**Background**

A barrel-plating shop moves its barrels between tanks by hand-guided crane. The work is slow, and it keeps people over hot, corrosive baths. The shop needs an electric gantry hoist that runs on its own floor-standing rails above one row of tanks, lifts a barrel carrier, carries it along and sets it down.

**Goals**

- Lift 200 kg, carrier and wet work included.
- Raise the carrier at least 800 mm, at 9 m/min or more.
- Travel at 25 m/min or more, and stop within 5 mm of any station.
- Hold the load when power fails.
- If the normal stops fail, halt each motion before it reaches its end buffers.
- Keep the plating current out of the hoist.

**Constraints**

- Nine tanks stand at 700 mm pitch under 8.6 m of track. Each is 600 mm long in the line's direction and 1,000 mm across, with its rim 750 mm above the floor.
- The carrier rests on four 25 mm pins, two on each side and 176 mm apart along the line. Their centres are 815 mm above the floor when the carrier is down.
- The installation, track and cables included, fits in 2.2 m of width and 3.2 m of height.
- The hoist without its track weighs no more than 400 kg, so that a small site crane can place it.
- Supply is 380 V three-phase. The motors are rated at 1.3 kW in all.
- Acid and alkaline splash, steam and salt deposits are constant. The line runs two shifts a day.
- Volume is 40 lines a year, at a middle price.
- The maker is a sheet-metal and welding shop. The volume pays for no press tools, and the shop's press brake cannot fold a deep, narrow channel.

## Design

## What 200 kg over a tank asks for

I allow 34 kg for the lifting beam and hooks, so the belts or chains carry 234 × 9.81 = 2,300 N. The whole hoist is estimated at 350 kg. Loaded, it weighs 550 kg, which is about 1,350 N on each of four wheels.

The pins must work at 815 mm above the floor, below the rails. The load's guides therefore have to reach down between the rails and still clear the 750 mm tank rims.

## Keeping the barrel where it belongs

| Choice | Taken | Alternative, and why it loses |
|---|---|---|
| Load guidance | Beam on rollers between two columns | Free hanging: slowing at 0.25 m/s² swings a raised load by 0.25/9.81 × 700 = 18 mm, against 5 mm allowed |
| Lifting element | Two flat woven belts | Chains need oil above the baths, and corrode |
| Travel drive | One motor, one cross shaft | Two free-running motors: a 2% speed difference skews the frame by 10 mm each second |
| Steering | Far rail only | Close rollers on both rails bind when the gauge changes |

The columns are 300 x 80 mm lipped channels, 1,570 mm long. Their feet stand 950 mm above the floor, 200 mm over the rims. At pick-up height the hook frames clear the rims by 40 mm.

Each column holds a 90 x 40 mm guide tube. Four 80 mm rollers at each beam end embrace it with 0.8 mm of play on each side, which leaves room for the nylon to swell. A polyethylene pad takes side thrust.

## Lifting on belts that change their radius

Each belt is 75 x 3 mm and keeps two dead turns on a 100 mm hub. Its working radius grows from 57.5 mm to about 65 mm over the 930 mm stroke, so the top is the worst place for torque: 2,300 N × 0.065 m = 150 N m.

A 0.75 kW motor at 1,400 rpm gives 5.1 N m. Through a 50:1 worm reducer at 69% that is 176 N m. Full speed is lowest at the bottom: 1,400/50 × 2π × 0.0575 = 10.1 m/min.

The worm is not trusted to hold. The load asks for 150/50 = 3 N m at the motor, and the spring-applied brake gives 8 N m.

Each belt is rated at 30 kN, which is 13 times the load even if one carries it all. Both are woven of polypropylene, because alkaline steam weakens polyester, and a belt that parts can drop the barrel. Polypropylene softens and creeps with heat instead, so its strength and creep in warm steam have to be tested before release. To hold seven times the load, the usual factor for textile slings, a belt must keep 7 × 2,300 = 16,100 N, and so may lose 46% of its strength. If it loses more, a thicker belt would ask for more torque at the top. Two eye bolts at each belt level the beam, and a switch leaning on each belt stops lowering when it goes slack.

The hooks hang almost under the belts, so the 100 x 50 x 4 mm beam sees little bending. The hangers see more. With the lift's doubled torque, at the belts' mean radius, on one hook, 5,790 N × 43 mm / (90 × 12²/6) gives 115 MPa of bending, plus 5 MPa of tension.

## Insulating a bolted hook

Each hook frame is clamped to its hanger, which lies between two 6 mm laminate plates, with laminate bushes round the four M12 bolts. A steel clamp plate spreads 4 × 22 kN over about 9,800 mm², or 9 MPa.

## Travelling square on two rails

The 200 mm wheels put the axle 85 mm above the frame's underside. That is just enough for the reducer's 72 mm foot height on its shim, packer and floor. A 150 mm wheel would lower the foot by 25 mm, to below the frame.

A 25 mm shaft joins both drive wheels. If one wheel takes the full 81 N m, the shaft's 650 mm half twists by 1.8 mm at the tread. Wheel load bends it by 1,350 N × 204 mm / 4 = 69 N m, or about 76 MPa on the 21 mm left under a keyway. That stress reverses at every turn, and the keyway's notch and the drive torque add to it, so the shaft's fatigue life has still to be worked out.

Rolling drag at 2% and starting at 0.25 m/s² need about 245 N. The 0.55 kW motor gives 810 N through 30:1. It has power to spare, but shares its IEC 80 frame size and 8 N m brake rating with the lift. Speed is 29 m/min.

The rails are 50 x 50 x 3 mm tube on posts 1,400 mm apart. One wheel at midspan gives 1,350 × 1,400/4 = 472 N m, which is 61 MPa and about 2 mm of sag. Slotted post caps set each rail 6 mm in or out. Rollers hold both flanks of the far rail, and the near rollers stand 4 mm clear.

## Finding a tank without an encoder

Each station has a steel plate under the far rail. A 300 mm strip works the slow switch, and a 40 mm tongue works the stop switch. The hoist creeps on half the tongue's width, so it centres from either side. The first plate has a longer tongue for a home switch.

Separate roller-lever switches end each motion. The travel limits trip 240 mm before the buffers. On wet rails with a grip of 0.15 on the two driven wheels, stopping takes 162 mm plus 20 mm of brake delay. Weight that shifts onto the idlers adds about 15 mm.

## Made by folding, sawing and turning

| Pieces | Material | Process and what it asks |
|---|---|---|
| Carriages, columns, cross member, top beam | 304, painted | Laser and fold; each carriage is an angle with a welded inner wall |
| Plates, gussets, hook frames | 304, mostly painted | Laser; flat outlines, tapped where needed |
| Lifting beam, guides, rails | 304 | Sawn stock tube |
| Trestles | S235, painted | Sawn tube and laser-cut plates, welded |
| Wheel hubs | C45, zinc plated | Turned, with a broached keyway in the driven pair |
| Treads | Urethane | Moulded onto grooved rims; one mould fits all hubs |
| Lift and side rollers | PA6 | Turned from rod |
| Slide pads; insulating plates | HDPE; laminate | Milled from sheet |
| Shafts, spacers, pins | 304 | Turned, or ground bar |

Motors, reducers, bearings, belts, switches, enclosures and festoon parts are bought.

## Cables that follow 6.35 m of travel

Flat cables hang from trolleys on a track outside the far rail. Power comes from one end of the line and signals from the other, and both meet at a tow arm on the far column. They end in a junction box. The lift motor's cable climbs inside the guide tube, and the travel motor's runs through the cross member.

## Building it and getting back in

1. Level the trestles on their jack screws and bolt the rails to gauge.
2. Set the travel gearmotor and wheels in the base frame and feed the shaft through. Bolt the outer bearings, then the inner ones, then the reducer, so that the shaft sets their line.
3. Close the columns on the lifting beam, fit the top beam with its winding gear, and pin the belts.
4. Set the base on its rails and lower the portal into it. Wedges locate it, and shims fill the gaps before the bolts are tightened.
5. Fit boxes and cables, set the switches and proof load.

Hatches over the wheels and lids over both drives open for service. The lids lift off over the wired motors.

## Check against the brief

| Target | Verdict |
|---|---|
| 200 kg | Met by calculation: 176 N m against 150 at the top; proof load to be tested |
| Lift 800 mm at 9 m/min | Height met: 930 mm. Speed missed over the full 800 mm: at most 930 − 150 − 75 = 705 mm runs at 10.1 m/min or more, and with the creep at 2 m/min the whole lift averages about 5. The creep zones must shrink, unless the buyer takes 9 m/min as running speed, which has still to be asked |
| Travel 25 m/min | Met: 29 m/min |
| Stop within 5 mm | To be tested |
| Hold on power failure | Met: brake 2.7 times the load |
| Halt before the buffers | Travel met by calculation, about 200 of 240 mm; lift has 27 mm beyond its final limits, to be tested |
| Plating current | Isolated by the laminate; to be tested wet |
| Nine stations, 8.6 m track | Met |
| Tanks and carrier pins | Met: rims cleared by 40 mm at the low stop, pins 176 mm apart at 815 mm |
| Width 2.2 m, height 3.2 m | Met: 1.98 m and 2.84 m |
| Hoist 400 kg | Estimated 350 kg; to be weighed |
| 380 V, 1.3 kW | Met: 0.75 + 0.55 kW |
| Splash, two shifts | Not met yet: polypropylene belts, stainless, paint and sealed bearings are chosen for it, but their life is unproven, above all that of the belts in warm alkaline steam. Acid attacks the zinc-plated hubs and nylon rollers, which need a more resistant material. The duty of motors, brakes and worm gears isn't worked out yet |
| Middle price | Not costed; to be priced for 40 lines a year |

Trade-offs remain. If both low switches fail, the beam sinks 47 mm onto its buffers and the hooks hang 7 mm below the rims, so it must be raised before the hoist travels. The controls see to that: they allow travel only on a signal from the normal low or high switch, and a dead switch gives none. The wheels come out only from below, so a worn tread means lifting the hoist off its rails. The trestles are mild steel and depend on their paint. A salt film across the edges of the insulators could leak current, so they need washing. They overhang the clamp plates by only 3 mm, and must grow if the wet test shows a leak. The top beam's floor catches a drip from the reducer, but its belt slots are open, so the seals need watching. Oil could still reach the baths: the slots need raised lips, which aren't in the model yet.

design.py (build123d, millimetres) builds the pieces and their assembly, and ends with product, the parts list, where each made piece names the folder of its shop programs. Its other words: bodies: what moves as one, the first standing still; joins: how the copies of a body hold; joints: a tree, each at 0 in the pose drawn; stops: copies that meet at the end of a range; couples: gears, screws, belts and cables; followers: pushed along until they touch; cables: drawn only; order: each copy with the way it comes from, and how far; show: about six seconds of the product at work; stands: false if it is held, hung or bolted down; mounted: what a wall, door or bench holds; carries: the load of its use; yearly: how many are made in a year; spec: the ratings, loads, sizes and flows of such a product; drives: what moves each axis; tools: tool points with their payload. Part 1 of 4:

FILE: design.py
"""Rail-running portal hoist for a barrel plating line, with the 8.6 m of track that it serves. x runs across the rails, y along them."""
import math

from build123d import *


# ---- Stock and standard holes
LID_T, SHIM_T, SHEET_T, WALL_T, PLATE_T, BLOCK_T, PAD_T, SLAB_T = 1.5, 2, 3, 4, 6, 8, 10, 12  # thicknesses
BEND_R = {LID_T: 1.5, SHEET_T: 4, WALL_T: 5, PLATE_T: 9, BLOCK_T: 12}  # inside radius for each thickness
CLEAR = {4: 4.5, 5: 5.5, 6: 6.6, 8: 9, 10: 11, 12: 13.5, 16: 17.5, 18: 18.5, 20: 20.5, 22: 22.5}
PITCH = {4: 0.7, 5: 0.8, 6: 1, 8: 1.25, 10: 1.5, 12: 1.75, 16: 2, 20: 2.5}
HEXAGON = {6: (10, 4, 5.2), 8: (13, 5.3, 6.8), 10: (16, 6.4, 8.4), 12: (18, 7.5, 10.8), 16: (24, 10, 14.8), 20: (30, 12.5, 18)}  # across flats, head, nut
WASHER = {6: (6.4, 12, 1.6), 12: (13, 24, 2.5), 16: (17, 30, 3), 20: (21, 37, 3)}  # ISO 7089
KEY = {25: (8, 7, 4), 35: (10, 8, 5)}  # DIN 6885 width, height and depth in the shaft
KEY_ROOM, SHAFT_FIT = 0.3, 0.04  # over the key, in the hub; and off a shaft, so that hubs and inserts slide on
EDGE, LEAD_IN, VENT_D, SUNK_D, CLINCH_D = 1, 0.6, 6, 13.6, 8.7

# ---- Line frame
RAIL, RAIL_LEN, RAIL_TOP, RAIL_X = 50, 4300, 1185, 660  # two lengths a side, butted over the middle post
RAIL_BOTTOM = RAIL_TOP - RAIL
FRAME_TUBE = (50, 60)
BAY = 1400
RAIL_MID = 920
POST_Y = [RAIL_MID + k * BAY for k in range(-3, 4)]
FOOT_SIZE, FOOT_HOLE, FOOT_Z, JACK_LEN = 130, 48, 15, 50  # two jack screws with lock nuts level each foot
FOOT_TOP = FOOT_Z + PAD_T
POST_CAP, RAIL_PAD, RAIL_BOLT_Y, GAUGE_SLOT = (70, 150), (38, 40), 52, 23  # the slots set each rail 6 in or out
POST_TOP = RAIL_BOTTOM - SLAB_T - PAD_T
TIE_Z, OUTRIGGER_Z = 200, 900
STOP_H, STOP_STUB, BUFFER_Z, BUFFER, BUFFER_STUD = 185, 30, 1320, 80, 20  # the stub lets a buffer give 50 before a roller shelf meets the post
BUFFER_SEAT = RAIL / 2 + STOP_STUB + PAD_T
STOP_Y = [-3345, 4495]  # each leaves room for a festoon's trolleys to close up
STATION_PITCH = BAY / 2  # slowing from full speed takes 480, and starts at the plate before
STATION_Y = [RAIL_MID + (k + 0.5) * STATION_PITCH for k in range(-5, 4)]  # two tanks stand between each pair of ties; the first station is home
SENSE_X = (780, 834, 888)  # tracks of the slow, stop and home switches, three diameters apart so that they don't disturb each other
SLOW_LEN, TARGET_W, TARGET_ROOT, STRIP_W, SENSE_GAP = 300, 40, 76, 24, 6  # from a tongue's edge the hoist creeps on half its width, and so centres from either side
OVERRUN, END_CAM_X, END_CAM_LEN = 240, 930, 230
TAPPED_PAD, TAPPED_HOLE = (38, 70), 20  # welded on wherever a screw goes into a tube
TARGET_Z = RAIL_BOTTOM - 2 * BLOCK_T

# ---- Festoon
TRACK_X, TRACK_TOP, TRACK_W, TRACK_H, TRACK_SLOT = -1000, 2462, 30, 32, 12
MAST_X, ARM_LEN = -1125, 190
ARM_Z = TRACK_TOP + BLOCK_T
SADDLE_R, SADDLE_Z, SADDLE_TOP, SADDLE_HOLE, SADDLE_TAP = 40, 2327, 2400, 24, 18
SADDLE_PLATE = (40, 80)  # overhang past the track, and width
TOW_Y, TOW_REACH, TOW_ANGLE, TOW_TUBE = 370, 374, 40, 50  # tow arm
TOW_FOOT, TOW_HOLES = (100, 140), (22, 50)
TOW_PITCH, LOOP_LOW, LOOP_STEP, LOOP_SPREAD = 140, 1520, 70, 0.3
FESTOONS = [(POST_Y[0], TOW_Y, 10), (POST_Y[-1], TOW_Y + TOW_PITCH, 8)]  # fixed end, towed end and loops: power from one end, signals from the other
TROLLEYS = sorted((fixed + (towed - fixed) * k / loops, k / loops) for fixed, towed, loops in FESTOONS for k in range(1, loops))  # place, and share of the travel
END_SADDLE_Y = [end[k] for k in (0, 1) for end in FESTOONS]
TRACK_SCREW_Y = [y + s * TAPPED_HOLE for y in POST_Y for s in (-1, 1)]
SOCKET_Z, SOCKET_HOLE = 1400, 70  # the line's connector
CABLE_D, CABLE_PITCH, SENSOR_CABLE_D = 10, 10.5, 5

# ---- Roller-lever limit switches
LIMIT, LIMIT_HEAD, LIMIT_HOLES = (30, 76, 16), 10, (10, 24)  # body; its reach past the lever's shaft; holes across, and behind the shaft
LEVER, LEVER_ROLLER, LEVER_OFF = 34, (16, 10), 32  # radius; roller; the roller's middle over the mounting face
LEVER_SET, LEVER_SWING = 30, 50  # degrees by which it trails from its cam, and may turn; it switches after 15
CAM_GAP, CAM_RISE, CAM_ANGLE = 23, 20, 30  # from a cam's edge to the lever's shaft; its ramps
CAM_RAMP = CAM_RISE / math.tan(math.radians(CAM_ANGLE))
CAM_LEAD = 6  # the contact opens when the end of the cam's edge has passed the shaft by this much

# ---- Base frame
FRAME_Z, FRAME_H, FRAME_L, CARRIAGE_W = 1200, 200, 1200, 174
FRAME_TOP = FRAME_Z + FRAME_H
INNER_X, OUTER_X = RAIL_X - CARRIAGE_W / 2, RAIL_X + CARRIAGE_W / 2
HATCH, HATCH_Y, HATCH_HOLES, WINDOW = (160, 250), 435, (70, 110), (100, 180)
CROSS_W, REAR_TUBE = 280, 100
CROSS_Y = (CROSS_W - FRAME_L) / 2
LUG, LUG_W, CROSS_LUG_X, TOP_LUG_X = 30, 50, 440, 220
CROSS_LIP, TOP_LIP = 16, 22
SIGHT_SLOT, SIGHT_Z = (24, 10), 1342
SHELF_Z, SHELF_D, HALF_SHELF_W, RIB, RIB_INSET = 1206, 70, 100, (62, 54), 7
CROSS_DUCT = (-350, 1330)  # cable way from carriage to cross member
ARCH_Y, ARCH_X = -255, (625, 665)  # glands on the far carriage
GROMMET_D, GROMMET_WALL = 30, 3.5
BRACKET_W, BRACKET_Z, BRACKET_HOLES = 80, 1165, (18, 1240)  # switch bracket
LIMIT_BRACKET_W, LIMIT_BRACKET_Y = 60, 280  # for the travel's two final limits
BRACKET_BOLT_Y = [y + s * BRACKET_HOLES[0] for y in (0, -LIMIT_BRACKET_Y, LIMIT_BRACKET_Y) for s in (1, -1)]

# ---- Travel drive
WHEEL_D, WHEEL_W, HUB_D, CROWN, AXLE_Y = 200, 50, 188, 0.5, 430
RIM_GROOVE, RIM_GROOVE_AT = (8, 1.5), 14  # two grooves and a knurl key the tread to its rim
TREAD_SQUEEZE = 0.3  # the hoist's weight flattens the crown by this much
AXLE_Z = RAIL_TOP + WHEEL_D / 2
WHEEL_BOSS, WHEEL_SCREW_AT = (55, 20), 35
LIGHTEN_D, LIGHTEN_R, LIGHTEN_N = 24, 60, 8
DRIVE_D, DRIVE_LEN, WHEEL_KEY_X, SHORT_KEY, LONG_KEY = 25, 1568, 650, 63, 70
BEARING_PAD, AXLE_PAD, SHAFT_PASS = 100, 70, 36
UCF = {25: dict(side=95, holes=35, bolt=10, flange=14, boss=70, high=27, ring=34, total=36),
       35: dict(side=117, holes=46, bolt=12, flange=16, boss=92, high=34, ring=47, total=44.5)}  # UCF205, UCF207
INSERT_BACK = 2  # of an insert's inner ring, from the unit's mounting face
B6201, B6205 = (12, 32, 10, 18.4), (25, 52, 15, 33.6)  # bore, outside, width, inner ring
CIRCLIP = {32: (33.7, 1.2, 1.3), 52: (55, 2, 2.15)}  # DIN 472 groove diameter, ring, groove width
PIN_HEAD, PIN_FLATS, PIN_THREAD, PIN_THREAD_LEN, SLIP = (34, 7), 27, 20, 32, 0.03
SPACER_D = 32
IDLER_SPACER_LEN = CARRIAGE_W / 2 - WALL_T - PAD_T - B6205[2]
OUTER_SPACER_LEN = (CARRIAGE_W - WHEEL_W) / 2 + INSERT_BACK
INNER_SPACER_LEN = OUTER_SPACER_LEN - WHEEL_BOSS[1]
SIDE_ROLLER, SIDE_ROLLER_Y, SIDE_ROLLER_Z, ROLLER_PLAY = (60, 34), 635, 1163, 0.3  # the play clears the tube's own tolerance
SIDE_ROLLER_OFF = RAIL / 2 + SIDE_ROLLER[0] / 2 + ROLLER_PLAY
NEAR_ROLLER_OFF = RAIL / 2 + SIDE_ROLLER[0] / 2 + 4  # the far rail alone steers; the near rollers stand clear of any error in the gauge
ROLLER_LIP_D, ROLLER_PRESS, ROLLER_SLOT, SLEEVE_D, SLEEVE_BORE = 26, 0.08, 16, 18, 12.2
TRAVEL_GEAR = dict(centres=63, foot=72, top=60, flange=95, half=51, hub=56, bore=25, worm=16, bearing=(40, 68, 15), holes=(42.5, 50), bolt=8, ratio=30)
LIFT_GEAR = dict(centres=75, foot=86, top=70, flange=112.5, half=56, hub=60, bore=35, worm=17, bearing=(50, 80, 16), holes=(45, 70), bolt=10, ratio=50)
PACKER, SEAT, REDUCER_SHIM = (160, 260), (160, 280), (120, 135)  # under the reducers
PACKER_HOLE = 11  # lets the travel reducer settle on its shaft before its M8 bolts are tightened

# ---- Motors, IEC 80 B5
MOTOR_R, FLANGE_D, FLANGE_T, FLANGE_PCD, SPIGOT_D, MOTOR_SHAFT = 78, 200, 10, 165, 130, (19, 40)
COWL_H, FINS, TERMINAL_W, TERMINAL_X, MOTOR_RPM = 80, 28, 90, (80, 126), 1400
TRAVEL_MOTOR = dict(length=175, shroud=0, box=(42, 190), board=125, ribs=(-20, 0, 20))
LIFT_MOTOR = dict(length=198, shroud=48, box=(24, 122), board=78, ribs=())
TRAVEL_MOTOR_Y, TRAVEL_MOTOR_Z = -AXLE_Y - TRAVEL_GEAR["centres"], AXLE_Z + TRAVEL_GEAR["flange"]
MOTOR_GLAND = (112, 22)  # under the terminal box, so that a lid lifts off over the wired motor

# ---- Portal
COLUMN_W, COLUMN_D, COLUMN_LIP, COLUMN_Z, PORTAL_TOP = 300, 80, 30, 950, 2520
PORTAL_X = INNER_X - SHEET_T  # shims fill what the welded base leaves beside each column
COLUMN_BOLTS, COLUMN_SHIM, NUT_PLATE = (100, (1230, 1370)), (70, 180), (40, 176)
COLUMN_BOLT_Z = sum(COLUMN_BOLTS[1]) / 2
COLUMN_SEAT, SEAT_PLAY = (100, 80, 36), 0.5  # a wedge on each column, wide at the top, that drops into a notch of the carriage
TOP_H = 170
TOP_Z, TOP_X = PORTAL_TOP - TOP_H, PORTAL_X - COLUMN_D
HEAD_Z = TOP_Z - BLOCK_T
GUIDE_Z = COLUMN_Z + BLOCK_T
GUSSET = (250, 282)
GUSSET_BEAM_HOLES = [(x, z) for x in (125, 230) for z in (18, 148)]  # inward and down from the portal's corner
GUSSET_COLUMN_HOLES = [(20, 18), (20, 148)] + [(x, z) for x in (20, 60) for z in (188, 261)]
GUIDE = (90, 40)
GUIDE_X = PORTAL_X - SHEET_T - GUIDE[0] / 2
GUIDE_DUCT_Z, GUIDE_DUCT_D, TONGUE = 1545, 22, (100, 115)
LIFT_BUFFER, LIFT_BUFFER_AT, STRIKER = 30, (528, 62), (36, 40)
SWITCH_X, SWITCH_SET = 530, 15  # slots set each of the lift's four proximity switches so far up or down
LEAD_HOLE, GUIDE_LEADS_Z, FINAL_LEADS = 12, (1575, 1515), [(-95, 1545), (-95, 1695)]  # ways into the junction box for the limit switches' leads
LEAD_WAYS = [(0, z) for z in GUIDE_LEADS_Z] + FINAL_LEADS
FINAL_Y, FINAL_PAD = -127, (32, 20)  # the lift's final limits, in the far column's front corner

# ---- Lift drive
BELT_X, BELT_W, BELT_T, DEAD_TURNS = 350, 75, 3, 2
SPOOL_D, SPOOL_W, SPOOL_FLANGE_D, SPOOL_BOSS, SPOOL_SPIGOT, SPOOL_SCREW_AT = 100, 77, 144, (70, 28), 9, 56
COIL_R = SPOOL_D / 2 + DEAD_TURNS * BELT_T
MEAN_COIL_R = COIL_R + 5
WIND_Y, WIND_Z = -COIL_R - BELT_T / 2, TOP_Z + WALL_T + PLATE_T + LIFT_GEAR["foot"]
WIND_D, WIND_LEN, DIAPHRAGM_X, DIAPHRAGM_SLOT, DIAPHRAGM_DUCT = 35, 958, 420, 42, (120, 2420)
DUCT_SKEW = 65  # the cables cut the corner from the guide to the diaphragm by so much, clear of the column's lip
CLAMP_SLOT, CLAMP_FLOOR, CLAMP_LIP_R, CLAMP_W, CLAMP_HOLES, CLAMP_TAP = 30, 39.5, 3, 22, (-26, 0, 26), 13
BELT_SLOT, BELT_SEAM = (90, 32), 80
SLACK_Y, SLACK_Z, SLACK_POST_W = 30, 2412, 34  # a limit switch leans on each belt, and trips when it goes slack
LIFT_MOTOR_Y, LIFT_MOTOR_Z = WIND_Y + LIFT_GEAR["centres"], WIND_Z + LIFT_GEAR["flange"]

# ---- Lifting beam and hooks
BEAM, BEAM_X, BEAM_Z = (100, 50), 454.5, 1185
CHEEK_X, CHEEK_T, CHEEK_STEM, CHEEK_H, CHEEK_START = 513, BLOCK_T, 80, 288, 405
CHEEK_HEAD, CHEEK_RELIEF = (BEND_R[CHEEK_T] + CHEEK_T, 57), 5  # the head starts where the bend ends, at two round reliefs
LIFT_ROLLER, LIFT_ROLLER_X, LIFT_ROLLER_Z = (80, 26), 492, 120
LIFT_ROLLER_Y = GUIDE[1] / 2 + LIFT_ROLLER[0] / 2 + 0.8  # with room for the nylon to swell
PAD, PAD_CORNER, PAD_HOLE, PAD_BOLT_D = (80, 49.6, 15), 5, 24, 7  # slide pad; it runs 1.5 clear of its guide, and is faced to suit the tightest place
PAD_X = BEAM_X + PLATE_T + PAD[2] / 2
FLAG_H, FLAG_HOLES, FLAG_Y, FLAG_LEG, LIFT_CAM_LEN = 60, (64, 15), 120, 34, 60
STROKE, RUN_ON, CREEP, FINAL_OVER = 930, 3, (150, 75), 20  # the beam stops from creep speed in 3; it creeps at the bottom, where it picks up and sets down, and at the top
SWITCH_Z = [BEAM_Z - FLAG_H / 2 + z for z in (RUN_ON, CREEP[0])] + [BEAM_Z + FLAG_H / 2 + STROKE - z for z in (CREEP[1], RUN_ON)]
FINAL_Z = [BEAM_Z + z + e * (FINAL_OVER + LIFT_CAM_LEN / 2 - CAM_LEAD) for z, e in ((0, -1), (STROKE, 1))]
EYE_OFF, EYE_Z, EYE_PIN, EYE_W, EYE_LEN = 48, 1290, 16, 19, 200  # DIN 444 M16
BEAM_SLEEVE, BEAM_SLEEVE_HOLE = (22, 2.5), 22.25  # tube and wall
HOOK, HOOK_X, HOOK_Z, HOOK_WINDOW, HOOK_BAR, HOOK_CORNER = (230, 275), 315, 790, (124, 165), 25, 25
HOOK_HOLES, HOOK_BOLT_Z, HOOK_CLAMP, INSULATOR = (45, 22), 1022, (130, 84), (136, 90)
HANGER_FORK = (90, 70)  # its width, and its rise up the sides of the beam
HANGER_X = HOOK_X + PAD_T + PLATE_T
HOOK_CLAMP_X = HANGER_X + SLAB_T + PLATE_T
HOOK_PIN, HOOK_PIN_Y, HOOK_PIN_FLATS, HOOK_PIN_THREAD = (25, 42), 88, (22, 12), (16, 36)
CAP, CAP_STEM, CAP_ROOM, CAP_PRESS = (28, 12), (12, 12), 4, 0.05
BUSH_D, BUSH_HOLE, BUSH_LEN = 18, 18.3, 23.5  # a little short of the stack, so that the bolts squeeze only the plates
LIFT_RANGE = [GUIDE_Z + LIFT_BUFFER - (BEAM_Z - CHEEK_H / 2 - PLATE_T), HEAD_Z - LIFT_BUFFER - (BEAM_Z + CHEEK_H / 2 + PLATE_T)]
TRAVEL_RANGE = [y + s * (BUFFER_SEAT + BUFFER + FRAME_L / 2) for y, s in zip(STOP_Y, (1, -1))]
TRAVEL_FINAL = (END_CAM_X + CAM_GAP, LIMIT_BRACKET_Y + LIMIT_HOLES[1], TARGET_Z + BLOCK_T / 2 + LEVER_OFF)
END_CAM_Y = [y + e * (TRAVEL_FINAL[1] - OVERRUN - CAM_LEAD + END_CAM_LEN / 2) for y, e in zip(TRAVEL_RANGE, (-1, 1))]

# ---- Boxes
BOX, BOX_HOLES = (240, 320, 110), (80, 115)
BOX_T, BOX_LID, BOX_LID_T, BOX_SCREW_IN = 4, 20, 3, 11  # of both enclosures
BOX_Z, BOX_DUCT = FRAME_TOP + BOX[1] / 2, 50
LEGEND, CONTROL_PITCH, CONTROL_RISE = (150, 225), (45, 64), 10
CONTROLS = [(sx * CONTROL_PITCH[0], CONTROL_RISE + sy * CONTROL_PITCH[1]) for sx, sy in ((-1, 1), (1, 1), (0, 0), (-1, -1), (1, -1))]
PANEL_T, BEZEL_H, CONTROL_DEPTH = BOX_LID_T + LID_T, 5, 50
STRIP, STRIP_WAYS, STRIP_HOLE, STRIP_RISE = (130, 44, 42), 25, 75, 8  # terminals on TS35 rail
JUNCTION, JUNCTION_Z, GLAND_THREAD = (230, 300, 150), 1620, 15
JUNCTION_GLANDS = [(h, d) for d in (35, 70, 105) for h in (-115, -85, -55)]  # height and depth of the switch cables
JUNCTION_OUTLETS, FLAT_GLANDS = [(-65, 50), (-65, 95)], [(110, 72), (70, 72)]
EARTH_GLANDS, EARTH_LUG = [(30, 25), (70, 25)], (1, 24)
COLUMN_EARTH, CARRIAGE_EARTH = (-105, 1425), (595, -170)  # earth studs

LOW = (Align.CENTER, Align.CENTER, Align.MIN)
HIGH = (Align.CENTER, Align.CENTER, Align.MAX)
UP, DOWN, RIGHT, LEFT, REAR, FRONT = (0, 0, 1), (0, 0, -1), (1, 0, 0), (-1, 0, 0), (0, 1, 0), (0, -1, 0)
BOTH = (1, -1)


# ---- Features that many pieces share
def four(x, y):
    return [(sx * x, sy * y) for sx in BOTH for sy in BOTH]


def drill(points, way, d, depth):
    """Holes of diameter d that start at the points and run along way."""
    with Locations(*[Plane(p, z_dir=way).location for p in points]):
        Cylinder(d / 2, depth, align=LOW, mode=Mode.SUBTRACT)


def tap_blind(points, way, d, depth, drilled):
    """Blind tapped holes, with the drill's run beyond the thread."""
    drill(points, way, d, depth)
    drill(points, way, d - PITCH[d], drilled)


def block(xs, ys, zs, mode=Mode.ADD):
    with Locations((sum(xs) / 2, sum(ys) / 2, sum(zs) / 2)):
        Box(abs(xs[1] - xs[0]), abs(ys[1] - ys[0]), abs(zs[1] - zs[0]), mode=mode)


def half_section(*points):
    """The half section (r, z) of a round piece."""
    with BuildSketch(Plane.XZ) as section:
        with BuildLine():
            Polyline(*points, close=True)
        make_face()
    return section.sketch


def tube_section(width, height, wall, plane=Plane.XY):
    with BuildSketch(plane) as section:
        RectangleRounded(width, height, 2 * wall)
        RectangleRounded(width - 2 * wall, height - 2 * wall, wall, mode=Mode.SUBTRACT)
    return section.sketch


def folded_section(plane, t, *outside):
    """Sheet of thickness t, folded square along its outside line, which runs anticlockwise."""
    ways = [(Vector(b) - Vector(a)).normalized() for a, b in zip(outside, outside[1:])]
    inward = [Vector(-w.Y, w.X) * t for w in ways]
    shifts = [inward[0], *(a + b for a, b in zip(inward, inward[1:])), inward[-1]]
    inside = [Vector(p) + s for p, s in zip(outside, shifts)]
    with BuildSketch(plane) as section:
        with BuildLine():
            FilletPolyline(*outside, radius=BEND_R[t] + t)
            FilletPolyline(*inside, radius=BEND_R[t])
            Line(outside[0], inside[0])
            Line(outside[-1], inside[-1])
        make_face()
    return section.sketch


def plate_outline(width, height, corner, *holes):
    """A rounded rectangle with holes, each given as (diameter, places)."""
    with BuildSketch() as outline:
        RectangleRounded(width, height, corner)
        for d, places in holes:
            with Locations(*places):
                Circle(d / 2, mode=Mode.SUBTRACT)
    return outline.sketch


def cam_edge(x, length):
    """Corners of a cam's edge at x, with a ramp at each end."""
    return [(x - CAM_RISE, -length / 2 - CAM_RAMP), (x, -length / 2), (x, length / 2), (x - CAM_RISE, length / 2 + CAM_RAMP)]


def hub_keyway(bore, z0, z1):
    width, height, depth = KEY[bore]
    block((0, bore / 2 + height - depth + KEY_ROOM), (-width / 2, width / 2), (z0, z1), Mode.SUBTRACT)


def countersink(points, top):
    """Seats for ISO 10642 M6 heads."""
    with Locations(*[(x, y, top) for x, y in points]):
        Cone(CLEAR[6] / 2, SUNK_D / 2, (SUNK_D - CLEAR[6]) / 2, align=HIGH, mode=Mode.SUBTRACT)


# ---- Line frame
def tube(size, wall, length, *cross_holes):
    """Stock tube along z, with (diameter, z) holes through its -y wall."""
    with BuildPart() as part:
        extrude(tube_section(*size, wall), length)
        for d, z in cross_holes:
            drill([(0, -size[1] / 2, z)], REAR, d, wall + 1)
    return part.part


def make_rail():
    return tube((RAIL, RAIL), SHEET_T, RAIL_LEN)


def make_tapped_pad():
    with BuildPart() as part:
        extrude(plate_outline(*TAPPED_PAD, 3, (6, [(0, TAPPED_HOLE), (0, -TAPPED_HOLE)])), BLOCK_T)
    return part.part


def make_post():
    return tube(FRAME_TUBE, SHEET_T, POST_TOP - FOOT_TOP)


def make_post_cap():
    with BuildPart() as part:
        with BuildSketch():
            RectangleRounded(*POST_CAP, 5)
            with Locations((0, RAIL_BOLT_Y), (0, -RAIL_BOLT_Y)):
                SlotOverall(GAUGE_SLOT, CLEAR[10], mode=Mode.SUBTRACT)
        extrude(amount=PAD_T)
    return part.part


def make_rail_pad():
    with BuildPart() as part:
        extrude(plate_outline(*RAIL_PAD, 3, (10, [(0, 0)])), SLAB_T)
    return part.part


def make_tie():
    return tube(FRAME_TUBE, SHEET_T, 2 * RAIL_X - FRAME_TUBE[0], (VENT_D, RAIL))


def make_outrigger():
    return tube(FRAME_TUBE, SHEET_T, -MAST_X - RAIL_X - FRAME_TUBE[0], (VENT_D, RAIL))


def make_mast():
    return tube(FRAME_TUBE, SHEET_T, ARM_Z - FOOT_TOP)


def make_mast_arm():
    return tube(FRAME_TUBE[::-1], SHEET_T, ARM_LEN)


def make_foot():
    anchors, jacks = ([(s * FOOT_HOLE, s * turn * FOOT_HOLE) for s in BOTH] for turn in BOTH)
    with BuildPart() as part:
        extrude(plate_outline(FOOT_SIZE, FOOT_SIZE, 10, (CLEAR[12], [*anchors, (0, 0)]), (12, jacks)), PAD_T)
    return part.part


def make_stop_post():
    return tube((RAIL, RAIL), SHEET_T, STOP_H)


def make_stop_stub():
    return tube((RAIL, RAIL), SHEET_T, STOP_STUB)


def make_buffer_plate():
    with BuildPart() as part:
        extrude(plate_outline(BUFFER + 10, BUFFER + 10, 10, (12, [(0, 0)])), PAD_T)
    return part.part


def target(tongue_x, *strip):
    """A tongue that reaches out from under the far rail, across a strip with these corners; slots set it along the rail."""
    with BuildPart() as part:
        with BuildSketch() as outline:
            Rectangle(RAIL, TARGET_ROOT)
            Rectangle(tongue_x - RAIL_X + STRIP_W / 2, TARGET_W, align=(Align.MIN, Align.CENTER))
            Polygon(*[(x - RAIL_X, y) for x, y in strip], align=None)
            fillet(outline.vertices(), 3)
            with Locations((0, TAPPED_HOLE), (0, -TAPPED_HOLE)):
                SlotOverall(18, CLEAR[6], rotation=90, mode=Mode.SUBTRACT)
        extrude(amount=BLOCK_T)
    return part.part


SLOW_STRIP = [(SENSE_X[0] + sx * STRIP_W / 2, sy * SLOW_LEN / 2) for sx, sy in ((1, -1), (1, 1), (-1, 1), (-1, -1))]


def make_station_plate():
    return target(SENSE_X[1], *SLOW_STRIP)


def make_home_plate():
    return target(SENSE_X[2], *SLOW_STRIP)


def make_end_target():
    back, end = END_CAM_X - CAM_RISE - 10, END_CAM_LEN / 2 + CAM_RAMP
    return target(back, *cam_edge(END_CAM_X, END_CAM_LEN), (back, end), (back, -end))


def saddle_carrier(*saddles, access=0):
    past, width = SADDLE_PLATE
    length = past + TRACK_X - MAST_X - FRAME_TUBE[0] / 2
    with BuildPart() as part:
        with BuildSketch():
            with Locations((-past, saddles[-1] / 2)):
                RectangleRounded(length, width + saddles[-1], 2, align=(Align.MIN, Align.CENTER))
            with Locations(*[(s * SADDLE_HOLE, y) for s in BOTH for y in saddles]):
                Circle(CLEAR[6] / 2, mode=Mode.SUBTRACT)
            if access:
                SlotCenterToCenter(2 * TAPPED_HOLE, access, rotation=90, mode=Mode.SUBTRACT)
        extrude(amount=PLATE_T)
    return part.part


def make_saddle_plate():
    return saddle_carrier(0, access=CLEAR[12])  # the track's end screws and their key pass through


def make_tow_plate():
    return saddle_carrier(0, TOW_PITCH)


# ---- Base frame
def axle_holes():
    """In each wall of a carriage, along it and up: (diameter, y, z)."""
    axle = AXLE_Z - FRAME_Z
    return [(SHAFT_PASS, -AXLE_Y, axle), (B6205[0] + 1, AXLE_Y, axle), *[(CLEAR[10], y - AXLE_Y, axle + z) for y, z in four(*[UCF[DRIVE_D]["holes"]] * 2)]]


def carriage(side):
    """Top and outer wall of the channel over the wheels; the wall lies toward side."""
    half, inward = side * CARRIAGE_W / 2, (-side, 0, 0)
    outside = [(half, 0), (half, FRAME_H), (-half, FRAME_H)]
    with BuildPart() as part:
        extrude(folded_section(Plane.XZ, WALL_T, *outside[::side]), FRAME_L / 2, both=True)
        with BuildSketch(Plane.XY.offset(FRAME_H)):
            with Locations((0, HATCH_Y), (0, -HATCH_Y)):
                RectangleRounded(*WINDOW, 12)
        extrude(amount=-WALL_T, mode=Mode.SUBTRACT)
        drill([(x, y + s * HATCH_Y, FRAME_H) for x, y in four(*HATCH_HOLES) for s in BOTH], DOWN, CLINCH_D, WALL_T)
        for d, y, z in axle_holes():
            drill([(half, y, z)], inward, d, WALL_T)
        with BuildSketch(Plane.YZ.offset(half)):
            with Locations((-AXLE_Y, SIGHT_Z - FRAME_Z)):
                SlotOverall(*SIGHT_SLOT)
        extrude(amount=-side * WALL_T, mode=Mode.SUBTRACT)
        block((-half, side * (BLOCK_T - 1) - half), (-COLUMN_SEAT[0] / 2 - 2, COLUMN_SEAT[0] / 2 + 2), (FRAME_H - WALL_T, FRAME_H), Mode.SUBTRACT)
        if side > 0:
            drill([(PORTAL_X + BOX_DUCT - RAIL_X, 0, FRAME_H)], DOWN, CLEAR[20], WALL_T)
        else:
            drill([(RAIL_X - x, ARCH_Y, FRAME_H) for x in ARCH_X], DOWN, CLEAR[20], WALL_T)
            drill([(RAIL_X - CARRIAGE_EARTH[0], CARRIAGE_EARTH[1], FRAME_H)], DOWN, CLEAR[6], WALL_T)
            drill([(half, y, BRACKET_HOLES[1] - FRAME_Z) for y in BRACKET_BOLT_Y], inward, CLEAR[8], WALL_T)
    return part.part


def seat_wedge(play=0):
    top, bottom, high = COLUMN_SEAT
    return [(-top / 2 - play, 0), (-bottom / 2 - play, -high), (bottom / 2 + play, -high), (top / 2 + play, 0)]


def make_carriage_wall():
    with BuildPart() as part:  # welded in, since the brake can't fold so deep a channel
        with BuildSketch():
            Rectangle(FRAME_L, FRAME_H - WALL_T, align=(Align.CENTER, Align.MIN))
            column_holes = [(CLEAR[12], s * COLUMN_BOLTS[0], z - FRAME_Z) for s in BOTH for z in COLUMN_BOLTS[1]]
            for d, y, z in [*axle_holes(), *column_holes, (GROMMET_D, CROSS_DUCT[0], CROSS_DUCT[1] - FRAME_Z)]:
                with Locations((y, z)):
                    Circle(d / 2, mode=Mode.SUBTRACT)
            with Locations((0, FRAME_H)):
                Polygon(*seat_wedge(SEAT_PLAY), align=None, mode=Mode.SUBTRACT)
        extrude(amount=WALL_T / 2, both=True)
    return part.part


def make_nut_plate():
    with BuildPart() as part:
        extrude(plate_outline(*NUT_PLATE, 5, (12, [(0, z - COLUMN_BOLT_Z) for z in COLUMN_BOLTS[1]])), SLAB_T)
    return part.part


def make_near_carriage():
    return carriage(1)


def make_far_carriage():
    return carriage(-1)


def make_carriage_end():
    with BuildPart() as part:
        with BuildSketch() as outline:
            Rectangle(CARRIAGE_W - 2 * WALL_T, FRAME_H - WALL_T, align=(Align.CENTER, Align.MIN))
            fillet(outline.vertices().group_by(Axis.Y)[-1].sort_by(Axis.X)[-1], BEND_R[WALL_T])
        extrude(amount=PLATE_T / 2, both=True)
    return part.part


def make_bearing_pad():
    with BuildPart() as part:  # UCF205 bolt square
        extrude(plate_outline(BEARING_PAD, BEARING_PAD, 6, (SHAFT_PASS, [(0, 0)]), (10, four(*[UCF[DRIVE_D]["holes"]] * 2))), PAD_T)
    return part.part


def make_axle_pad():
    with BuildPart() as part:  # reamed in line after welding
        extrude(plate_outline(AXLE_PAD, AXLE_PAD, 6, (B6205[0], [(0, 0)])), PAD_T)
    return part.part


TRAVEL_FEET = [(x, y - AXLE_Y - CROSS_Y) for x, y in four(*TRAVEL_GEAR["holes"])]  # the reducer's bolts, from the middle of the cross member


def make_cross_member():
    half = CROSS_W / 2
    with BuildPart() as part:
        extrude(folded_section(Plane.YZ, SHEET_T, (-half, FRAME_H), (-half, 0), (half, 0), (half, FRAME_H)), INNER_X, both=True)
        drill([(x, y, 0) for x, y in TRAVEL_FEET], UP, PACKER_HOLE, SHEET_T)
    return part.part


def make_rear_member():
    return tube((REAR_TUBE, REAR_TUBE), SHEET_T, 2 * INNER_X, (VENT_D, INNER_X))


def make_lid_lug():
    with BuildPart() as part:
        with BuildSketch() as outline:
            Rectangle(LUG_W, LUG)
            fillet(outline.vertices().group_by(Axis.Y)[-1], 8)
            Circle(3, mode=Mode.SUBTRACT)
        extrude(amount=PLATE_T)
    return part.part


def shelf(width, studs):
    """Carries side rollers ahead of a carriage; slots set them against the rail."""
    with BuildPart() as part:
        with BuildSketch():
            with Locations((-CARRIAGE_W / 2, 0)):
                Rectangle(width, SHELF_D, align=(Align.MIN, Align.CENTER))
            with Locations(*[(x, 0) for x in studs]):
                SlotOverall(ROLLER_SLOT, WASHER[12][0], mode=Mode.SUBTRACT)
        extrude(amount=PLATE_T / 2, both=True)
    return part.part


def make_roller_shelf():
    return shelf(CARRIAGE_W, (-SIDE_ROLLER_OFF, SIDE_ROLLER_OFF))


def make_half_shelf():
    return shelf(HALF_SHELF_W, (-NEAR_ROLLER_OFF,))


def make_shelf_rib():
    with BuildPart() as part:
        with BuildSketch():
            Polygon((0, 0), (RIB[0], 0), (RIB[0], 4), (4, RIB[1]), (0, RIB[1]), align=None)
        extrude(amount=PLATE_T / 2, both=True)
    return part.part


def make_hatch():
    with BuildPart() as part:
        extrude(plate_outline(*HATCH, 6, (CLEAR[6], four(*HATCH_HOLES))), LID_T)
    return part.part


def motor_opening(y, radius):
    """The keyhole by which a lid passes down over a motor and its terminal box."""
    with BuildSketch() as opening:
        with Locations((0, y)):
            Circle(radius)
            RectangleRounded(TERMINAL_X[1] + 4, TERMINAL_W + 6, 6, align=(Align.MIN, Align.CENTER))
    return opening.sketch


def make_cross_lid():
    half, lug = CROSS_W / 2 + BEND_R[LID_T] + LID_T, CROSS_W / 2 - SHEET_T - LUG / 2
    with BuildPart() as part:
        extrude(folded_section(Plane.YZ, LID_T, (half, LID_T - CROSS_LIP), (half, LID_T), (-half, LID_T), (-half, LID_T - CROSS_LIP)), INNER_X - 1, both=True)
        extrude(motor_opening(TRAVEL_MOTOR_Y - CROSS_Y, MOTOR_R + 5), LID_T, mode=Mode.SUBTRACT)
        drill([(x, y, 0) for x, y in four(CROSS_LUG_X, lug)], UP, CLEAR[6], LID_T)
    return part.part


def make_reducer_packer():
    """Welded all round across the cross member's floor; it leads the torque of motor and brake into both walls."""
    with BuildPart() as part:
        extrude(plate_outline(*PACKER, 8, (PACKER_HOLE, TRAVEL_FEET)), BLOCK_T)
    return part.part


def make_reducer_shim():
    """Its thickness is chosen so that the reducer stands in line with the wheel bearings."""
    with BuildPart() as part:
        extrude(plate_outline(*REDUCER_SHIM, 8, (PACKER_HOLE, four(*TRAVEL_GEAR["holes"]))), SHIM_T)
    return part.part


def carriage_bracket(t, width, z, d, *holes):
    """An angle on the far carriage's outer wall, whose leg at height z has holes at (x from the hoist's middle, y)."""
    reach, high = holes[-1][0] - OUTER_X + d + 4, BRACKET_HOLES[1] - z + 20
    with BuildPart() as part:
        extrude(folded_section(Plane.XZ, t, (-reach, 0), (0, 0), (0, high)), width / 2, both=True)
        drill([(OUTER_X - x, y, 0) for x, y in holes], UP, d, t)
        drill([(0, s * BRACKET_HOLES[0], BRACKET_HOLES[1] - z) for s in BOTH], LEFT, CLEAR[8], t)
    return part.part


def make_switch_bracket():
    return carriage_bracket(WALL_T, BRACKET_W, BRACKET_Z, CLEAR[18], *[(x, 0) for x in SENSE_X])


def make_limit_bracket():
    return carriage_bracket(PLATE_T, LIMIT_BRACKET_W, TRAVEL_FINAL[2], 4, *[(TRAVEL_FINAL[0] + s * LIMIT_HOLES[0], 0) for s in (-1, 1)])


# ---- Wheels, shafts and rollers
def keyed_shaft(d, length, keys):
    """Ground bar along x, with (middle, length) keyways on top."""
    width, _, depth = KEY[d]
    with BuildPart() as part:
        Cylinder((d - SHAFT_FIT) / 2, length, rotation=(0, 90, 0))
        chamfer(part.edges().filter_by(GeomType.CIRCLE), LEAD_IN)
        with BuildSketch(Plane.XY.offset(d / 2)):
            for x, key_len in keys:
                with Locations((x, 0)):
                    SlotOverall(key_len, width)
        extrude(amount=-depth, mode=Mode.SUBTRACT)
    return part.part


OPEN_KEYWAY = DRIVE_LEN / 2 + KEY[DRIVE_D][0] - WHEEL_KEY_X + SHORT_KEY / 2  # a wheel's keyway runs out at the shaft's end, so that its key slides in and out
DRIVE_KEYS = [(s * (WHEEL_KEY_X + (OPEN_KEYWAY - SHORT_KEY) / 2), OPEN_KEYWAY if s else LONG_KEY) for s in (-1, 0, 1)]
WIND_KEY_X = BELT_X - SPOOL_W / 2 - SPOOL_BOSS[1] + LONG_KEY / 2 + 1
WIND_KEYS = [(x, LONG_KEY) for x in (-WIND_KEY_X, 0, WIND_KEY_X)]


def make_drive_shaft():
    return keyed_shaft(DRIVE_D, DRIVE_LEN, DRIVE_KEYS)


def make_winding_shaft():
    return keyed_shaft(WIND_D, WIND_LEN, WIND_KEYS)


def lightening_holes():
    return [(LIGHTEN_R * math.cos(a), LIGHTEN_R * math.sin(a), WHEEL_W / 2) for a in (math.tau * (k + 0.5) / LIGHTEN_N for k in range(LIGHTEN_N))]


def rim_line():
    """The grooved face between a hub and its tread, as (r, z) with z rising."""
    rim, (width, depth) = HUB_D / 2, RIM_GROOVE
    grooves = [(rim - sunk, at + side * width / 2) for at in (-RIM_GROOVE_AT, RIM_GROOVE_AT) for sunk, side in ((0, -1), (depth, -1), (depth, 1), (0, 1))]
    return [(rim, -WHEEL_W / 2), *grooves, (rim, WHEEL_W / 2)]


def make_drive_hub():
    r, boss, face = DRIVE_D / 2, WHEEL_BOSS[0] / 2, WHEEL_W / 2
    end = -face - WHEEL_BOSS[1]
    with BuildPart() as part:
        revolve(half_section((r, end + EDGE), (r + EDGE, end), (boss - EDGE, end), (boss, end + EDGE), (boss, -face), *rim_line(), (r + EDGE, face), (r, face - EDGE)), Axis.Z)
        hub_keyway(DRIVE_D, end, face)
        drill([(boss, 0, -WHEEL_SCREW_AT)], LEFT, 8, boss - r)
        drill(lightening_holes(), DOWN, LIGHTEN_D, WHEEL_W)
    return part.part


def bearing_bore(outside, seat, face, lip, tight=0):
    """Half section of a bore that takes bearings between a lip at +seat and a circlip at -seat."""
    r, (groove, _, width) = (outside - tight) / 2, CIRCLIP[outside]
    return [(lip / 2, face), (lip / 2, seat), (r, seat), (r, -seat), (groove / 2, -seat), (groove / 2, -seat - width), (r, -seat - width), (r, EDGE - face), (r + EDGE, -face)]


IDLER_LIP_D, IDLER_PRESS = 44, 0.02


def make_idler_hub():
    face = WHEEL_W / 2
    with BuildPart() as part:  # takes two 6205
        revolve(half_section(*bearing_bore(B6205[1], B6205[2], face, IDLER_LIP_D, IDLER_PRESS), *rim_line()), Axis.Z)
        drill(lightening_holes(), DOWN, LIGHTEN_D, WHEEL_W)
    return part.part


def make_tread():
    edge, face = WHEEL_D / 2 + TREAD_SQUEEZE - CROWN, WHEEL_W / 2
    with BuildPart() as part:  # crowned urethane
        with BuildSketch(Plane.XZ) as section:
            with BuildLine():
                Polyline((edge, face), *rim_line()[::-1], (edge, -face))
                ThreePointArc((edge, -face), (edge + CROWN, 0), (edge, face))
            make_face()
            fillet(section.vertices().group_by(Axis.X)[-1], 2)
        revolve(axis=Axis.Z)
    return part.part


IDLER_PIN_LEN = CARRIAGE_W + PIN_THREAD_LEN - 2


def make_idler_pin():
    r, thread, (head, high) = (B6205[0] - SLIP) / 2, PIN_THREAD / 2, PIN_HEAD
    shoulder, tip = PIN_THREAD_LEN - IDLER_PIN_LEN, -IDLER_PIN_LEN
    with BuildPart() as part:
        revolve(half_section((0, high), (head / 2 - 2, high), (head / 2, high - 2), (head / 2, 0), (r, 0), (r, shoulder + EDGE), (r - EDGE, shoulder),
                             (thread, shoulder), (thread, tip + 2), (thread - 2, tip), (0, tip)), Axis.Z)
        for s in BOTH:
            block((-head, head), (s * PIN_FLATS / 2, s * head), (2, high), Mode.SUBTRACT)
    return part.part


def sleeve(outside, bore, length):
    with BuildPart() as part:
        Cylinder(outside / 2, length, align=LOW)
        Cylinder(bore / 2, length, align=LOW, mode=Mode.SUBTRACT)
    return part.part


SIDE_SLEEVE_LEN = SHELF_Z - SIDE_ROLLER_Z - B6201[2] / 2
LIFT_SLEEVE_LEN = CHEEK_X - LIFT_ROLLER_X - B6201[2] / 2
SPACER_BORE = SPACER_D - 2 * SHEET_T


def make_idler_spacer():
    return sleeve(SPACER_D, SPACER_BORE, IDLER_SPACER_LEN)  # the second of a pair is faced to suit its carriage


def make_inner_spacer():
    return sleeve(SPACER_D, SPACER_BORE, INNER_SPACER_LEN)


def make_outer_spacer():
    return sleeve(SPACER_D, SPACER_BORE, OUTER_SPACER_LEN)  # faced to suit its carriage; the pair shuts a drive wheel and its key in between the bearings


def make_side_sleeve():
    return sleeve(SLEEVE_D, SLEEVE_BORE, SIDE_SLEEVE_LEN)


def make_lift_sleeve():
    return sleeve(SLEEVE_D, SLEEVE_BORE, LIFT_SLEEVE_LEN)


def roller(d, width):
    """A nylon roller that takes one 6201."""
    r, face = d / 2, width / 2
    with BuildPart() as part:
        revolve(half_section(*bearing_bore(B6201[1], B6201[2] / 2, face, ROLLER_LIP_D, ROLLER_PRESS), (r - EDGE, -face), (r, EDGE - face), (r, face - EDGE), (r - EDGE, face)), Axis.Z)
    return part.part


def make_side_roller():
    return roller(*SIDE_ROLLER)


def make_lift_roller():
    return roller(*LIFT_ROLLER)


# ---- Portal
TOW_ROOT_Y = TOW_Y - (TOW_REACH - 12) * math.tan(math.radians(TOW_ANGLE))
TOW_Z = SADDLE_TOP - TOW_TUBE / 2


def column(side):
    """A lipped channel; its web lies at x = 0 and faces toward side."""
    half, lip, deep = side * COLUMN_W / 2, side * (COLUMN_W / 2 - COLUMN_LIP), -side * COLUMN_D
    inward, top = (-side, 0, 0), PORTAL_TOP - COLUMN_Z
    box_z = BOX_Z if side > 0 else JUNCTION_Z
    with BuildPart() as part:
        extrude(folded_section(Plane.XY, SHEET_T, (deep, -lip), (deep, -half), (0, -half), (0, half), (deep, half), (deep, lip)), top, dir=UP)
        drill([(-side * x, -COLUMN_W / 2, top - z) for x, z in GUSSET_COLUMN_HOLES], REAR, CLEAR[8], COLUMN_W)
        drill([(0, s * COLUMN_BOLTS[0], z - COLUMN_Z) for s in BOTH for z in COLUMN_BOLTS[1]], inward, CLEAR[12], SHEET_T)
        drill([(0, y, box_z + z - COLUMN_Z) for y, z in four(*BOX_HOLES)], inward, CLEAR[6], SHEET_T)
        if side < 0:
            drill([(0, TOW_ROOT_Y + y, TOW_Z + z - COLUMN_Z) for y, z in four(*TOW_HOLES)], inward, CLEAR[8], SHEET_T)
            drill([(0, 0, GUIDE_DUCT_Z - COLUMN_Z)], inward, GUIDE_DUCT_D, SHEET_T)
            drill([(0, COLUMN_EARTH[0], COLUMN_EARTH[1] - COLUMN_Z)], inward, CLEAR[6], SHEET_T)
            drill([(0, y, z - COLUMN_Z) for y, z in LEAD_WAYS], inward, LEAD_HOLE, SHEET_T)
            with BuildSketch(Plane.XZ.offset(-COLUMN_W / 2)):
                with Locations(*[(PORTAL_X - SWITCH_X, z - COLUMN_Z) for z in SWITCH_Z]):
                    SlotCenterToCenter(2 * SWITCH_SET, CLEAR[18], rotation=90)
            extrude(amount=SHEET_T, mode=Mode.SUBTRACT)
    return part.part


def make_near_column():
    return column(1)


def make_far_column():
    return column(-1)


def make_column_seat():
    with BuildPart() as part:
        with BuildSketch() as outline:
            Polygon(*seat_wedge(), align=None)
            fillet(outline.vertices(), 3)
        extrude(amount=BLOCK_T)
    return part.part


def make_column_shim():
    """Slides in over two column bolts; its thickness is chosen to fill the gap, so that no web is drawn out of line."""
    with BuildPart() as part:
        with BuildSketch():
            RectangleRounded(*COLUMN_SHIM, 5)
            with Locations(*[(-COLUMN_SHIM[0] / 2, z - COLUMN_BOLT_Z) for z in COLUMN_BOLTS[1]]):
                SlotCenterToCenter(COLUMN_SHIM[0], CLEAR[12], mode=Mode.SUBTRACT)
        extrude(amount=SHEET_T / 2, both=True)
    return part.part


def make_limit_pad():
    with BuildPart() as part:
        extrude(plate_outline(*FINAL_PAD, 3, (4, [(s * LIMIT_HOLES[0], 0) for s in BOTH])), PAD_T)
    return part.part


def make_column_plate():
    """Closes a column at its foot, and at its head is the seat of the top beam; x runs inward from the web."""
    with BuildPart() as part:
        with BuildSketch():
            with Locations((SHEET_T, 0)):
                RectangleRounded(COLUMN_D - 2 * SHEET_T, COLUMN_W - 2 * SHEET_T, BEND_R[SHEET_T], align=(Align.MIN, Align.CENTER))
                RectangleRounded(TONGUE[0] - SHEET_T, 2 * TONGUE[1], BEND_R[SHEET_T], align=(Align.MIN, Align.CENTER))
            with Locations((PORTAL_X - GUIDE_X, 0)):
                Circle(GROMMET_D / 2, mode=Mode.SUBTRACT)  # cable way at the head, drain at the foot
            with Locations(*[(PORTAL_X - LIFT_BUFFER_AT[0], s * LIFT_BUFFER_AT[1]) for s in BOTH]):
                Circle(4, mode=Mode.SUBTRACT)
        extrude(amount=BLOCK_T)
    return part.part


def make_guide():
    return tube(GUIDE[::-1], SHEET_T, HEAD_Z - GUIDE_Z, (GUIDE_DUCT_D, GUIDE_DUCT_Z - GUIDE_Z), *[(LEAD_HOLE, z - GUIDE_Z) for z in GUIDE_LEADS_Z])


def make_top_beam():
    half = COLUMN_W / 2
    with BuildPart() as part:
        extrude(folded_section(Plane.YZ, WALL_T, (-half, TOP_H), (-half, 0), (half, 0), (half, TOP_H)), TOP_X, both=True)
        drill([(s * (PORTAL_X - x), -half, TOP_H - z) for x, z in GUSSET_BEAM_HOLES for s in BOTH], REAR, CLEAR[8], COLUMN_W)
        drill([(x, WIND_Y + y, 0) for x, y in four(*LIFT_GEAR["holes"])], UP, CLEAR[10], WALL_T)
        with BuildSketch():
            with Locations((BELT_X, 0), (-BELT_X, 0)):
                RectangleRounded(*BELT_SLOT, 5)
        extrude(amount=WALL_T, mode=Mode.SUBTRACT)
    return part.part


def make_reducer_seat():
    """Welded all round across the top beam's floor; it leads the lift's torque into both walls."""
    with BuildPart() as part:
        extrude(plate_outline(*SEAT, 8, (CLEAR[10], [(x, WIND_Y + y) for x, y in four(*LIFT_GEAR["holes"])])), PLATE_T)
    return part.part


def make_diaphragm():
    """Stands across the top beam and carries a UCF207; the winding shaft drops into its slot."""
    floor = TOP_Z + WALL_T
    high, axis = PORTAL_TOP - floor - 4, WIND_Z - floor
    with BuildPart() as part:
        with BuildSketch() as outline:
            Rectangle(COLUMN_W - 2 * WALL_T, high, align=(Align.CENTER, Align.MIN))
            chamfer(outline.vertices().group_by(Axis.Y)[0], 10)
            with Locations((WIND_Y, high)):
                SlotCenterToCenter(2 * (high - axis), DIAPHRAGM_SLOT, rotation=90, mode=Mode.SUBTRACT)
            with Locations(*[(WIND_Y + x, axis + y) for x, y in four(*[UCF[WIND_D]["holes"]] * 2)]):
                Circle(6, mode=Mode.SUBTRACT)
            with Locations((DIAPHRAGM_DUCT[0], DIAPHRAGM_DUCT[1] - floor)):
                Circle(GROMMET_D / 2, mode=Mode.SUBTRACT)
        extrude(amount=SLAB_T)
    return part.part


def make_gusset():
    with BuildPart() as part:
        with BuildSketch() as outline:
            Polygon((0, 0), (0, -GUSSET[1]), (COLUMN_D, -GUSSET[1]), (GUSSET[0], -TOP_H), (GUSSET[0], 0), align=None)
            fillet(outline.vertices(), 2)
            with Locations(*[(x, -z) for x, z in GUSSET_BEAM_HOLES + GUSSET_COLUMN_HOLES]):
                Circle(CLEAR[8] / 2, mode=Mode.SUBTRACT)
        extrude(amount=WALL_T / 2, both=True)
    return part.part


def make_top_lid():
    """Its long lips hang between the gussets, its short ones over the columns."""
    fold, low = BEND_R[LID_T] + LID_T, LID_T - TOP_LIP
    x, y, lip = PORTAL_X + fold, COLUMN_W / 2 + fold, PORTAL_X - GUSSET[0] - 2
    with BuildPart() as part:
        extrude(folded_section(Plane.XZ, LID_T, (x, low), (x, LID_T), (-x, LID_T), (-x, low)), COLUMN_W / 2 - 1, both=True)
        extrude(folded_section(Plane.YZ, LID_T, (y, low), (y, LID_T), (-y, LID_T), (-y, low)), lip, both=True)
        extrude(motor_opening(LIFT_MOTOR_Y, FLANGE_D / 2 + 3), LID_T, mode=Mode.SUBTRACT)
        drill([(x, y, 0) for x, y in four(TOP_LUG_X, COLUMN_W / 2 - WALL_T - LUG / 2)], UP, CLEAR[6], LID_T)
    return part.part


def make_tow_foot():
    with BuildPart() as part:
        extrude(plate_outline(*TOW_FOOT, 8, (CLEAR[8], four(*TOW_HOLES)), (VENT_D + 2, [(0, 0)])), PLATE_T)
    return part.part


TOW_LEN = TOW_REACH / math.cos(math.radians(TOW_ANGLE))


def make_tow_arm():
    with BuildPart() as part:
        extrude(tube_section(TOW_TUBE, TOW_TUBE, SHEET_T, Plane.XY.offset(-TOW_TUBE)), TOW_LEN + 2 * TOW_TUBE)
        mitre = Vector(-math.sin(math.radians(TOW_ANGLE)), 0, math.cos(math.radians(TOW_ANGLE)))
        split(bisect_by=Plane((0, 0, 0), z_dir=mitre), keep=Keep.TOP)
        split(bisect_by=Plane((0, 0, TOW_LEN), z_dir=mitre), keep=Keep.BOTTOM)
    return part.part

# ---- Spools
def make_spool_hub():
    r, boss, drum, face = WIND_D / 2, SPOOL_BOSS[0] / 2, SPOOL_D / 2, SPOOL_W / 2
    low, high = -face - SPOOL_BOSS[1], face + SPOOL_SPIGOT
    with BuildPart() as part:
        revolve(half_section((r, low + EDGE), (r + EDGE, low), (boss - EDGE, low), (boss, low + EDGE), (boss, -face), (drum, -face), (drum, face),
                             (boss, face), (boss, high - EDGE), (boss - EDGE, high), (r + EDGE, high), (r, high - EDGE)), Axis.Z)
        hub_keyway(WIND_D, low, high)
        drill([(boss, 0, -SPOOL_SCREW_AT)], LEFT, 8, boss - r)
        block((-drum, -CLAMP_FLOOR), (-CLAMP_SLOT / 2, CLAMP_SLOT / 2), (-face, face), Mode.SUBTRACT)
        fillet([e for e in part.edges().filter_by(Axis.Z) if e.center().X < -CLAMP_FLOOR - 1], CLAMP_LIP_R)  # the lips that the belt is folded over
        tap_blind([(-CLAMP_FLOOR, 0, z) for z in CLAMP_HOLES], RIGHT, 6, CLAMP_TAP, CLAMP_TAP + 3)
    return part.part


def make_spool_flange():
    return sleeve(SPOOL_FLANGE_D, SPOOL_BOSS[0] + 0.4, WALL_T)


def make_belt_clamp():
    with BuildPart() as part:
        extrude(plate_outline(BELT_W, CLAMP_W, 3, (CLEAR[6], [(x, 0) for x in CLAMP_HOLES])), PLATE_T)
        countersink([(x, 0) for x in CLAMP_HOLES], PLATE_T)
    return part.part


def make_slack_post():
    axis = SLACK_Z - TOP_Z - WALL_T
    with BuildPart() as part:
        with BuildSketch() as outline:
            Rectangle(SLACK_POST_W, axis + LIMIT[0] / 2 + 3, align=(Align.CENTER, Align.MIN))
            fillet(outline.vertices().group_by(Axis.Y)[-1], 5)
            with Locations(*[(0, axis + s * LIMIT_HOLES[0]) for s in BOTH]):
                Circle(2, mode=Mode.SUBTRACT)
        extrude(amount=PLATE_T)
    return part.part


# ---- Lifting beam and hooks
EYE_X = [s * BELT_X + t * EYE_OFF for s in BOTH for t in BOTH]


def make_lifting_beam():
    with BuildPart() as part:
        extrude(tube_section(*BEAM[::-1], WALL_T, Plane.YZ), BEAM_X, both=True)
        drill([(x, 0, BEAM[0] / 2) for x in EYE_X], DOWN, BEAM_SLEEVE_HOLE, BEAM[0])
    return part.part


def make_beam_sleeve():
    d, wall = BEAM_SLEEVE
    return sleeve(d, d - 2 * wall, BEAM[0])  # takes the squeeze of an eye bolt's two nuts


def make_beam_end():
    with BuildPart() as part:
        extrude(plate_outline(BEAM[0] - 4, BEAM[1] - 4, 6, (VENT_D, [(0, 0)])), PLATE_T)
    return part.part


def make_slide_pad():
    """Lies on the beam's end between the cheeks, and slides out upward once its two cross bolts are drawn."""
    with BuildPart() as part:
        extrude(plate_outline(*PAD[:2], PAD_CORNER), PAD[2])
        drill([(s * PAD_HOLE, -PAD[1] / 2, PAD[2] / 2) for s in BOTH], REAR, CLEAR[6], PAD[1])
    return part.part


def make_cheek():
    """Its stem lies on the side of the beam, and its head stands beside the guide with two rollers, which slots set against it."""
    side = BEAM[1] / 2
    with BuildPart() as part:
        extrude(folded_section(Plane.XY, CHEEK_T, (CHEEK_START - CHEEK_X, 0), (CHEEK_T, 0), (CHEEK_T, CHEEK_HEAD[1])), CHEEK_STEM / 2, both=True)
        with BuildSketch(Plane.YZ):
            with Locations((sum(CHEEK_HEAD) / 2, 0)):
                RectangleRounded(CHEEK_HEAD[1] - CHEEK_HEAD[0], CHEEK_H, 5)
            with Locations(*[(CHEEK_HEAD[0], s * (CHEEK_STEM / 2 + CHEEK_RELIEF)) for s in BOTH]):
                Circle(CHEEK_RELIEF, mode=Mode.SUBTRACT)
            with Locations(*[(LIFT_ROLLER_Y - side, s * LIFT_ROLLER_Z) for s in BOTH]):
                SlotOverall(ROLLER_SLOT, WASHER[12][0], mode=Mode.SUBTRACT)
        extrude(amount=CHEEK_T)
        drill([(PAD_X - CHEEK_X, 0, s * PAD_HOLE) for s in BOTH], REAR, PAD_BOLT_D, CHEEK_T)
        drill([(0, FLAG_HOLES[0] - side, s * FLAG_HOLES[1]) for s in BOTH], RIGHT, 5, CHEEK_T)
    return part.part


def make_striker():
    with BuildPart() as part:  # covers the whole top of a lift buffer
        extrude(plate_outline(*STRIKER, 5), PLATE_T)
    return part.part


def make_lift_cam():
    edge, back = -FINAL_Y - CAM_GAP - FLAG_HOLES[0], -12
    with BuildPart() as part:
        with BuildSketch() as outline:
            Polygon(*cam_edge(edge, LIFT_CAM_LEN), *[(back, s * (LIFT_CAM_LEN / 2 + CAM_RAMP)) for s in BOTH], align=None)
            fillet(outline.vertices(), 3)
            with Locations(*[(0, s * FLAG_HOLES[1]) for s in BOTH]):
                Circle(CLEAR[5] / 2, mode=Mode.SUBTRACT)
        extrude(amount=BLOCK_T)
    return part.part


def make_switch_flag():
    with BuildPart() as part:
        extrude(folded_section(Plane.XY, SHEET_T, (SHEET_T, -12), (SHEET_T, FLAG_Y - FLAG_HOLES[0]), (-FLAG_LEG, FLAG_Y - FLAG_HOLES[0])), FLAG_H / 2, both=True)
        drill([(0, 0, s * FLAG_HOLES[1]) for s in BOTH], RIGHT, CLEAR[5], SHEET_T)
    return part.part


BELT_PIN_GRIP = 2 * EYE_OFF + EYE_W + 0.6
BELT_PIN_HEAD, BELT_PIN_PLAY = (22, 4), 0.1
BELT_PIN_GROOVE = (12, 1.35)  # for a DIN 6799 clip


def make_belt_pin():
    r, (groove, width), (head, high) = (EYE_PIN - BELT_PIN_PLAY) / 2, BELT_PIN_GROOVE, BELT_PIN_HEAD
    end = BELT_PIN_GRIP + 6
    with BuildPart() as part:
        revolve(half_section((0, -high), (head / 2 - EDGE, -high), (head / 2, EDGE - high), (head / 2, 0), (r, 0), (r, BELT_PIN_GRIP), (groove / 2, BELT_PIN_GRIP), (groove / 2, BELT_PIN_GRIP + width),
                             (r, BELT_PIN_GRIP + width), (r, end - EDGE), (r - EDGE, end), (0, end)), Axis.Z)
    return part.part


def make_hanger():
    """Its fork is welded under the beam and up both sides."""
    seat, (width, rise), (wide, high) = BEAM_Z - BEAM[0] / 2 - HOOK_BOLT_Z, HANGER_FORK, HOOK_CLAMP
    side = [(wide / 2, -high / 2), (wide / 2, high / 2), (width / 2, seat), (width / 2, seat + rise)]
    with BuildPart() as part:
        with BuildSketch() as outline:
            Polygon(*side, *[(-x, z) for x, z in side[::-1]], align=None)
            fillet(outline.vertices(), 8)
            with Locations((0, seat)):
                RectangleRounded(BEAM[1] + 0.6, BEAM[0], WALL_T, align=(Align.CENTER, Align.MIN), mode=Mode.SUBTRACT)
            with Locations(*four(*HOOK_HOLES)):
                Circle(BUSH_HOLE / 2, mode=Mode.SUBTRACT)
        extrude(amount=SLAB_T)
    return part.part
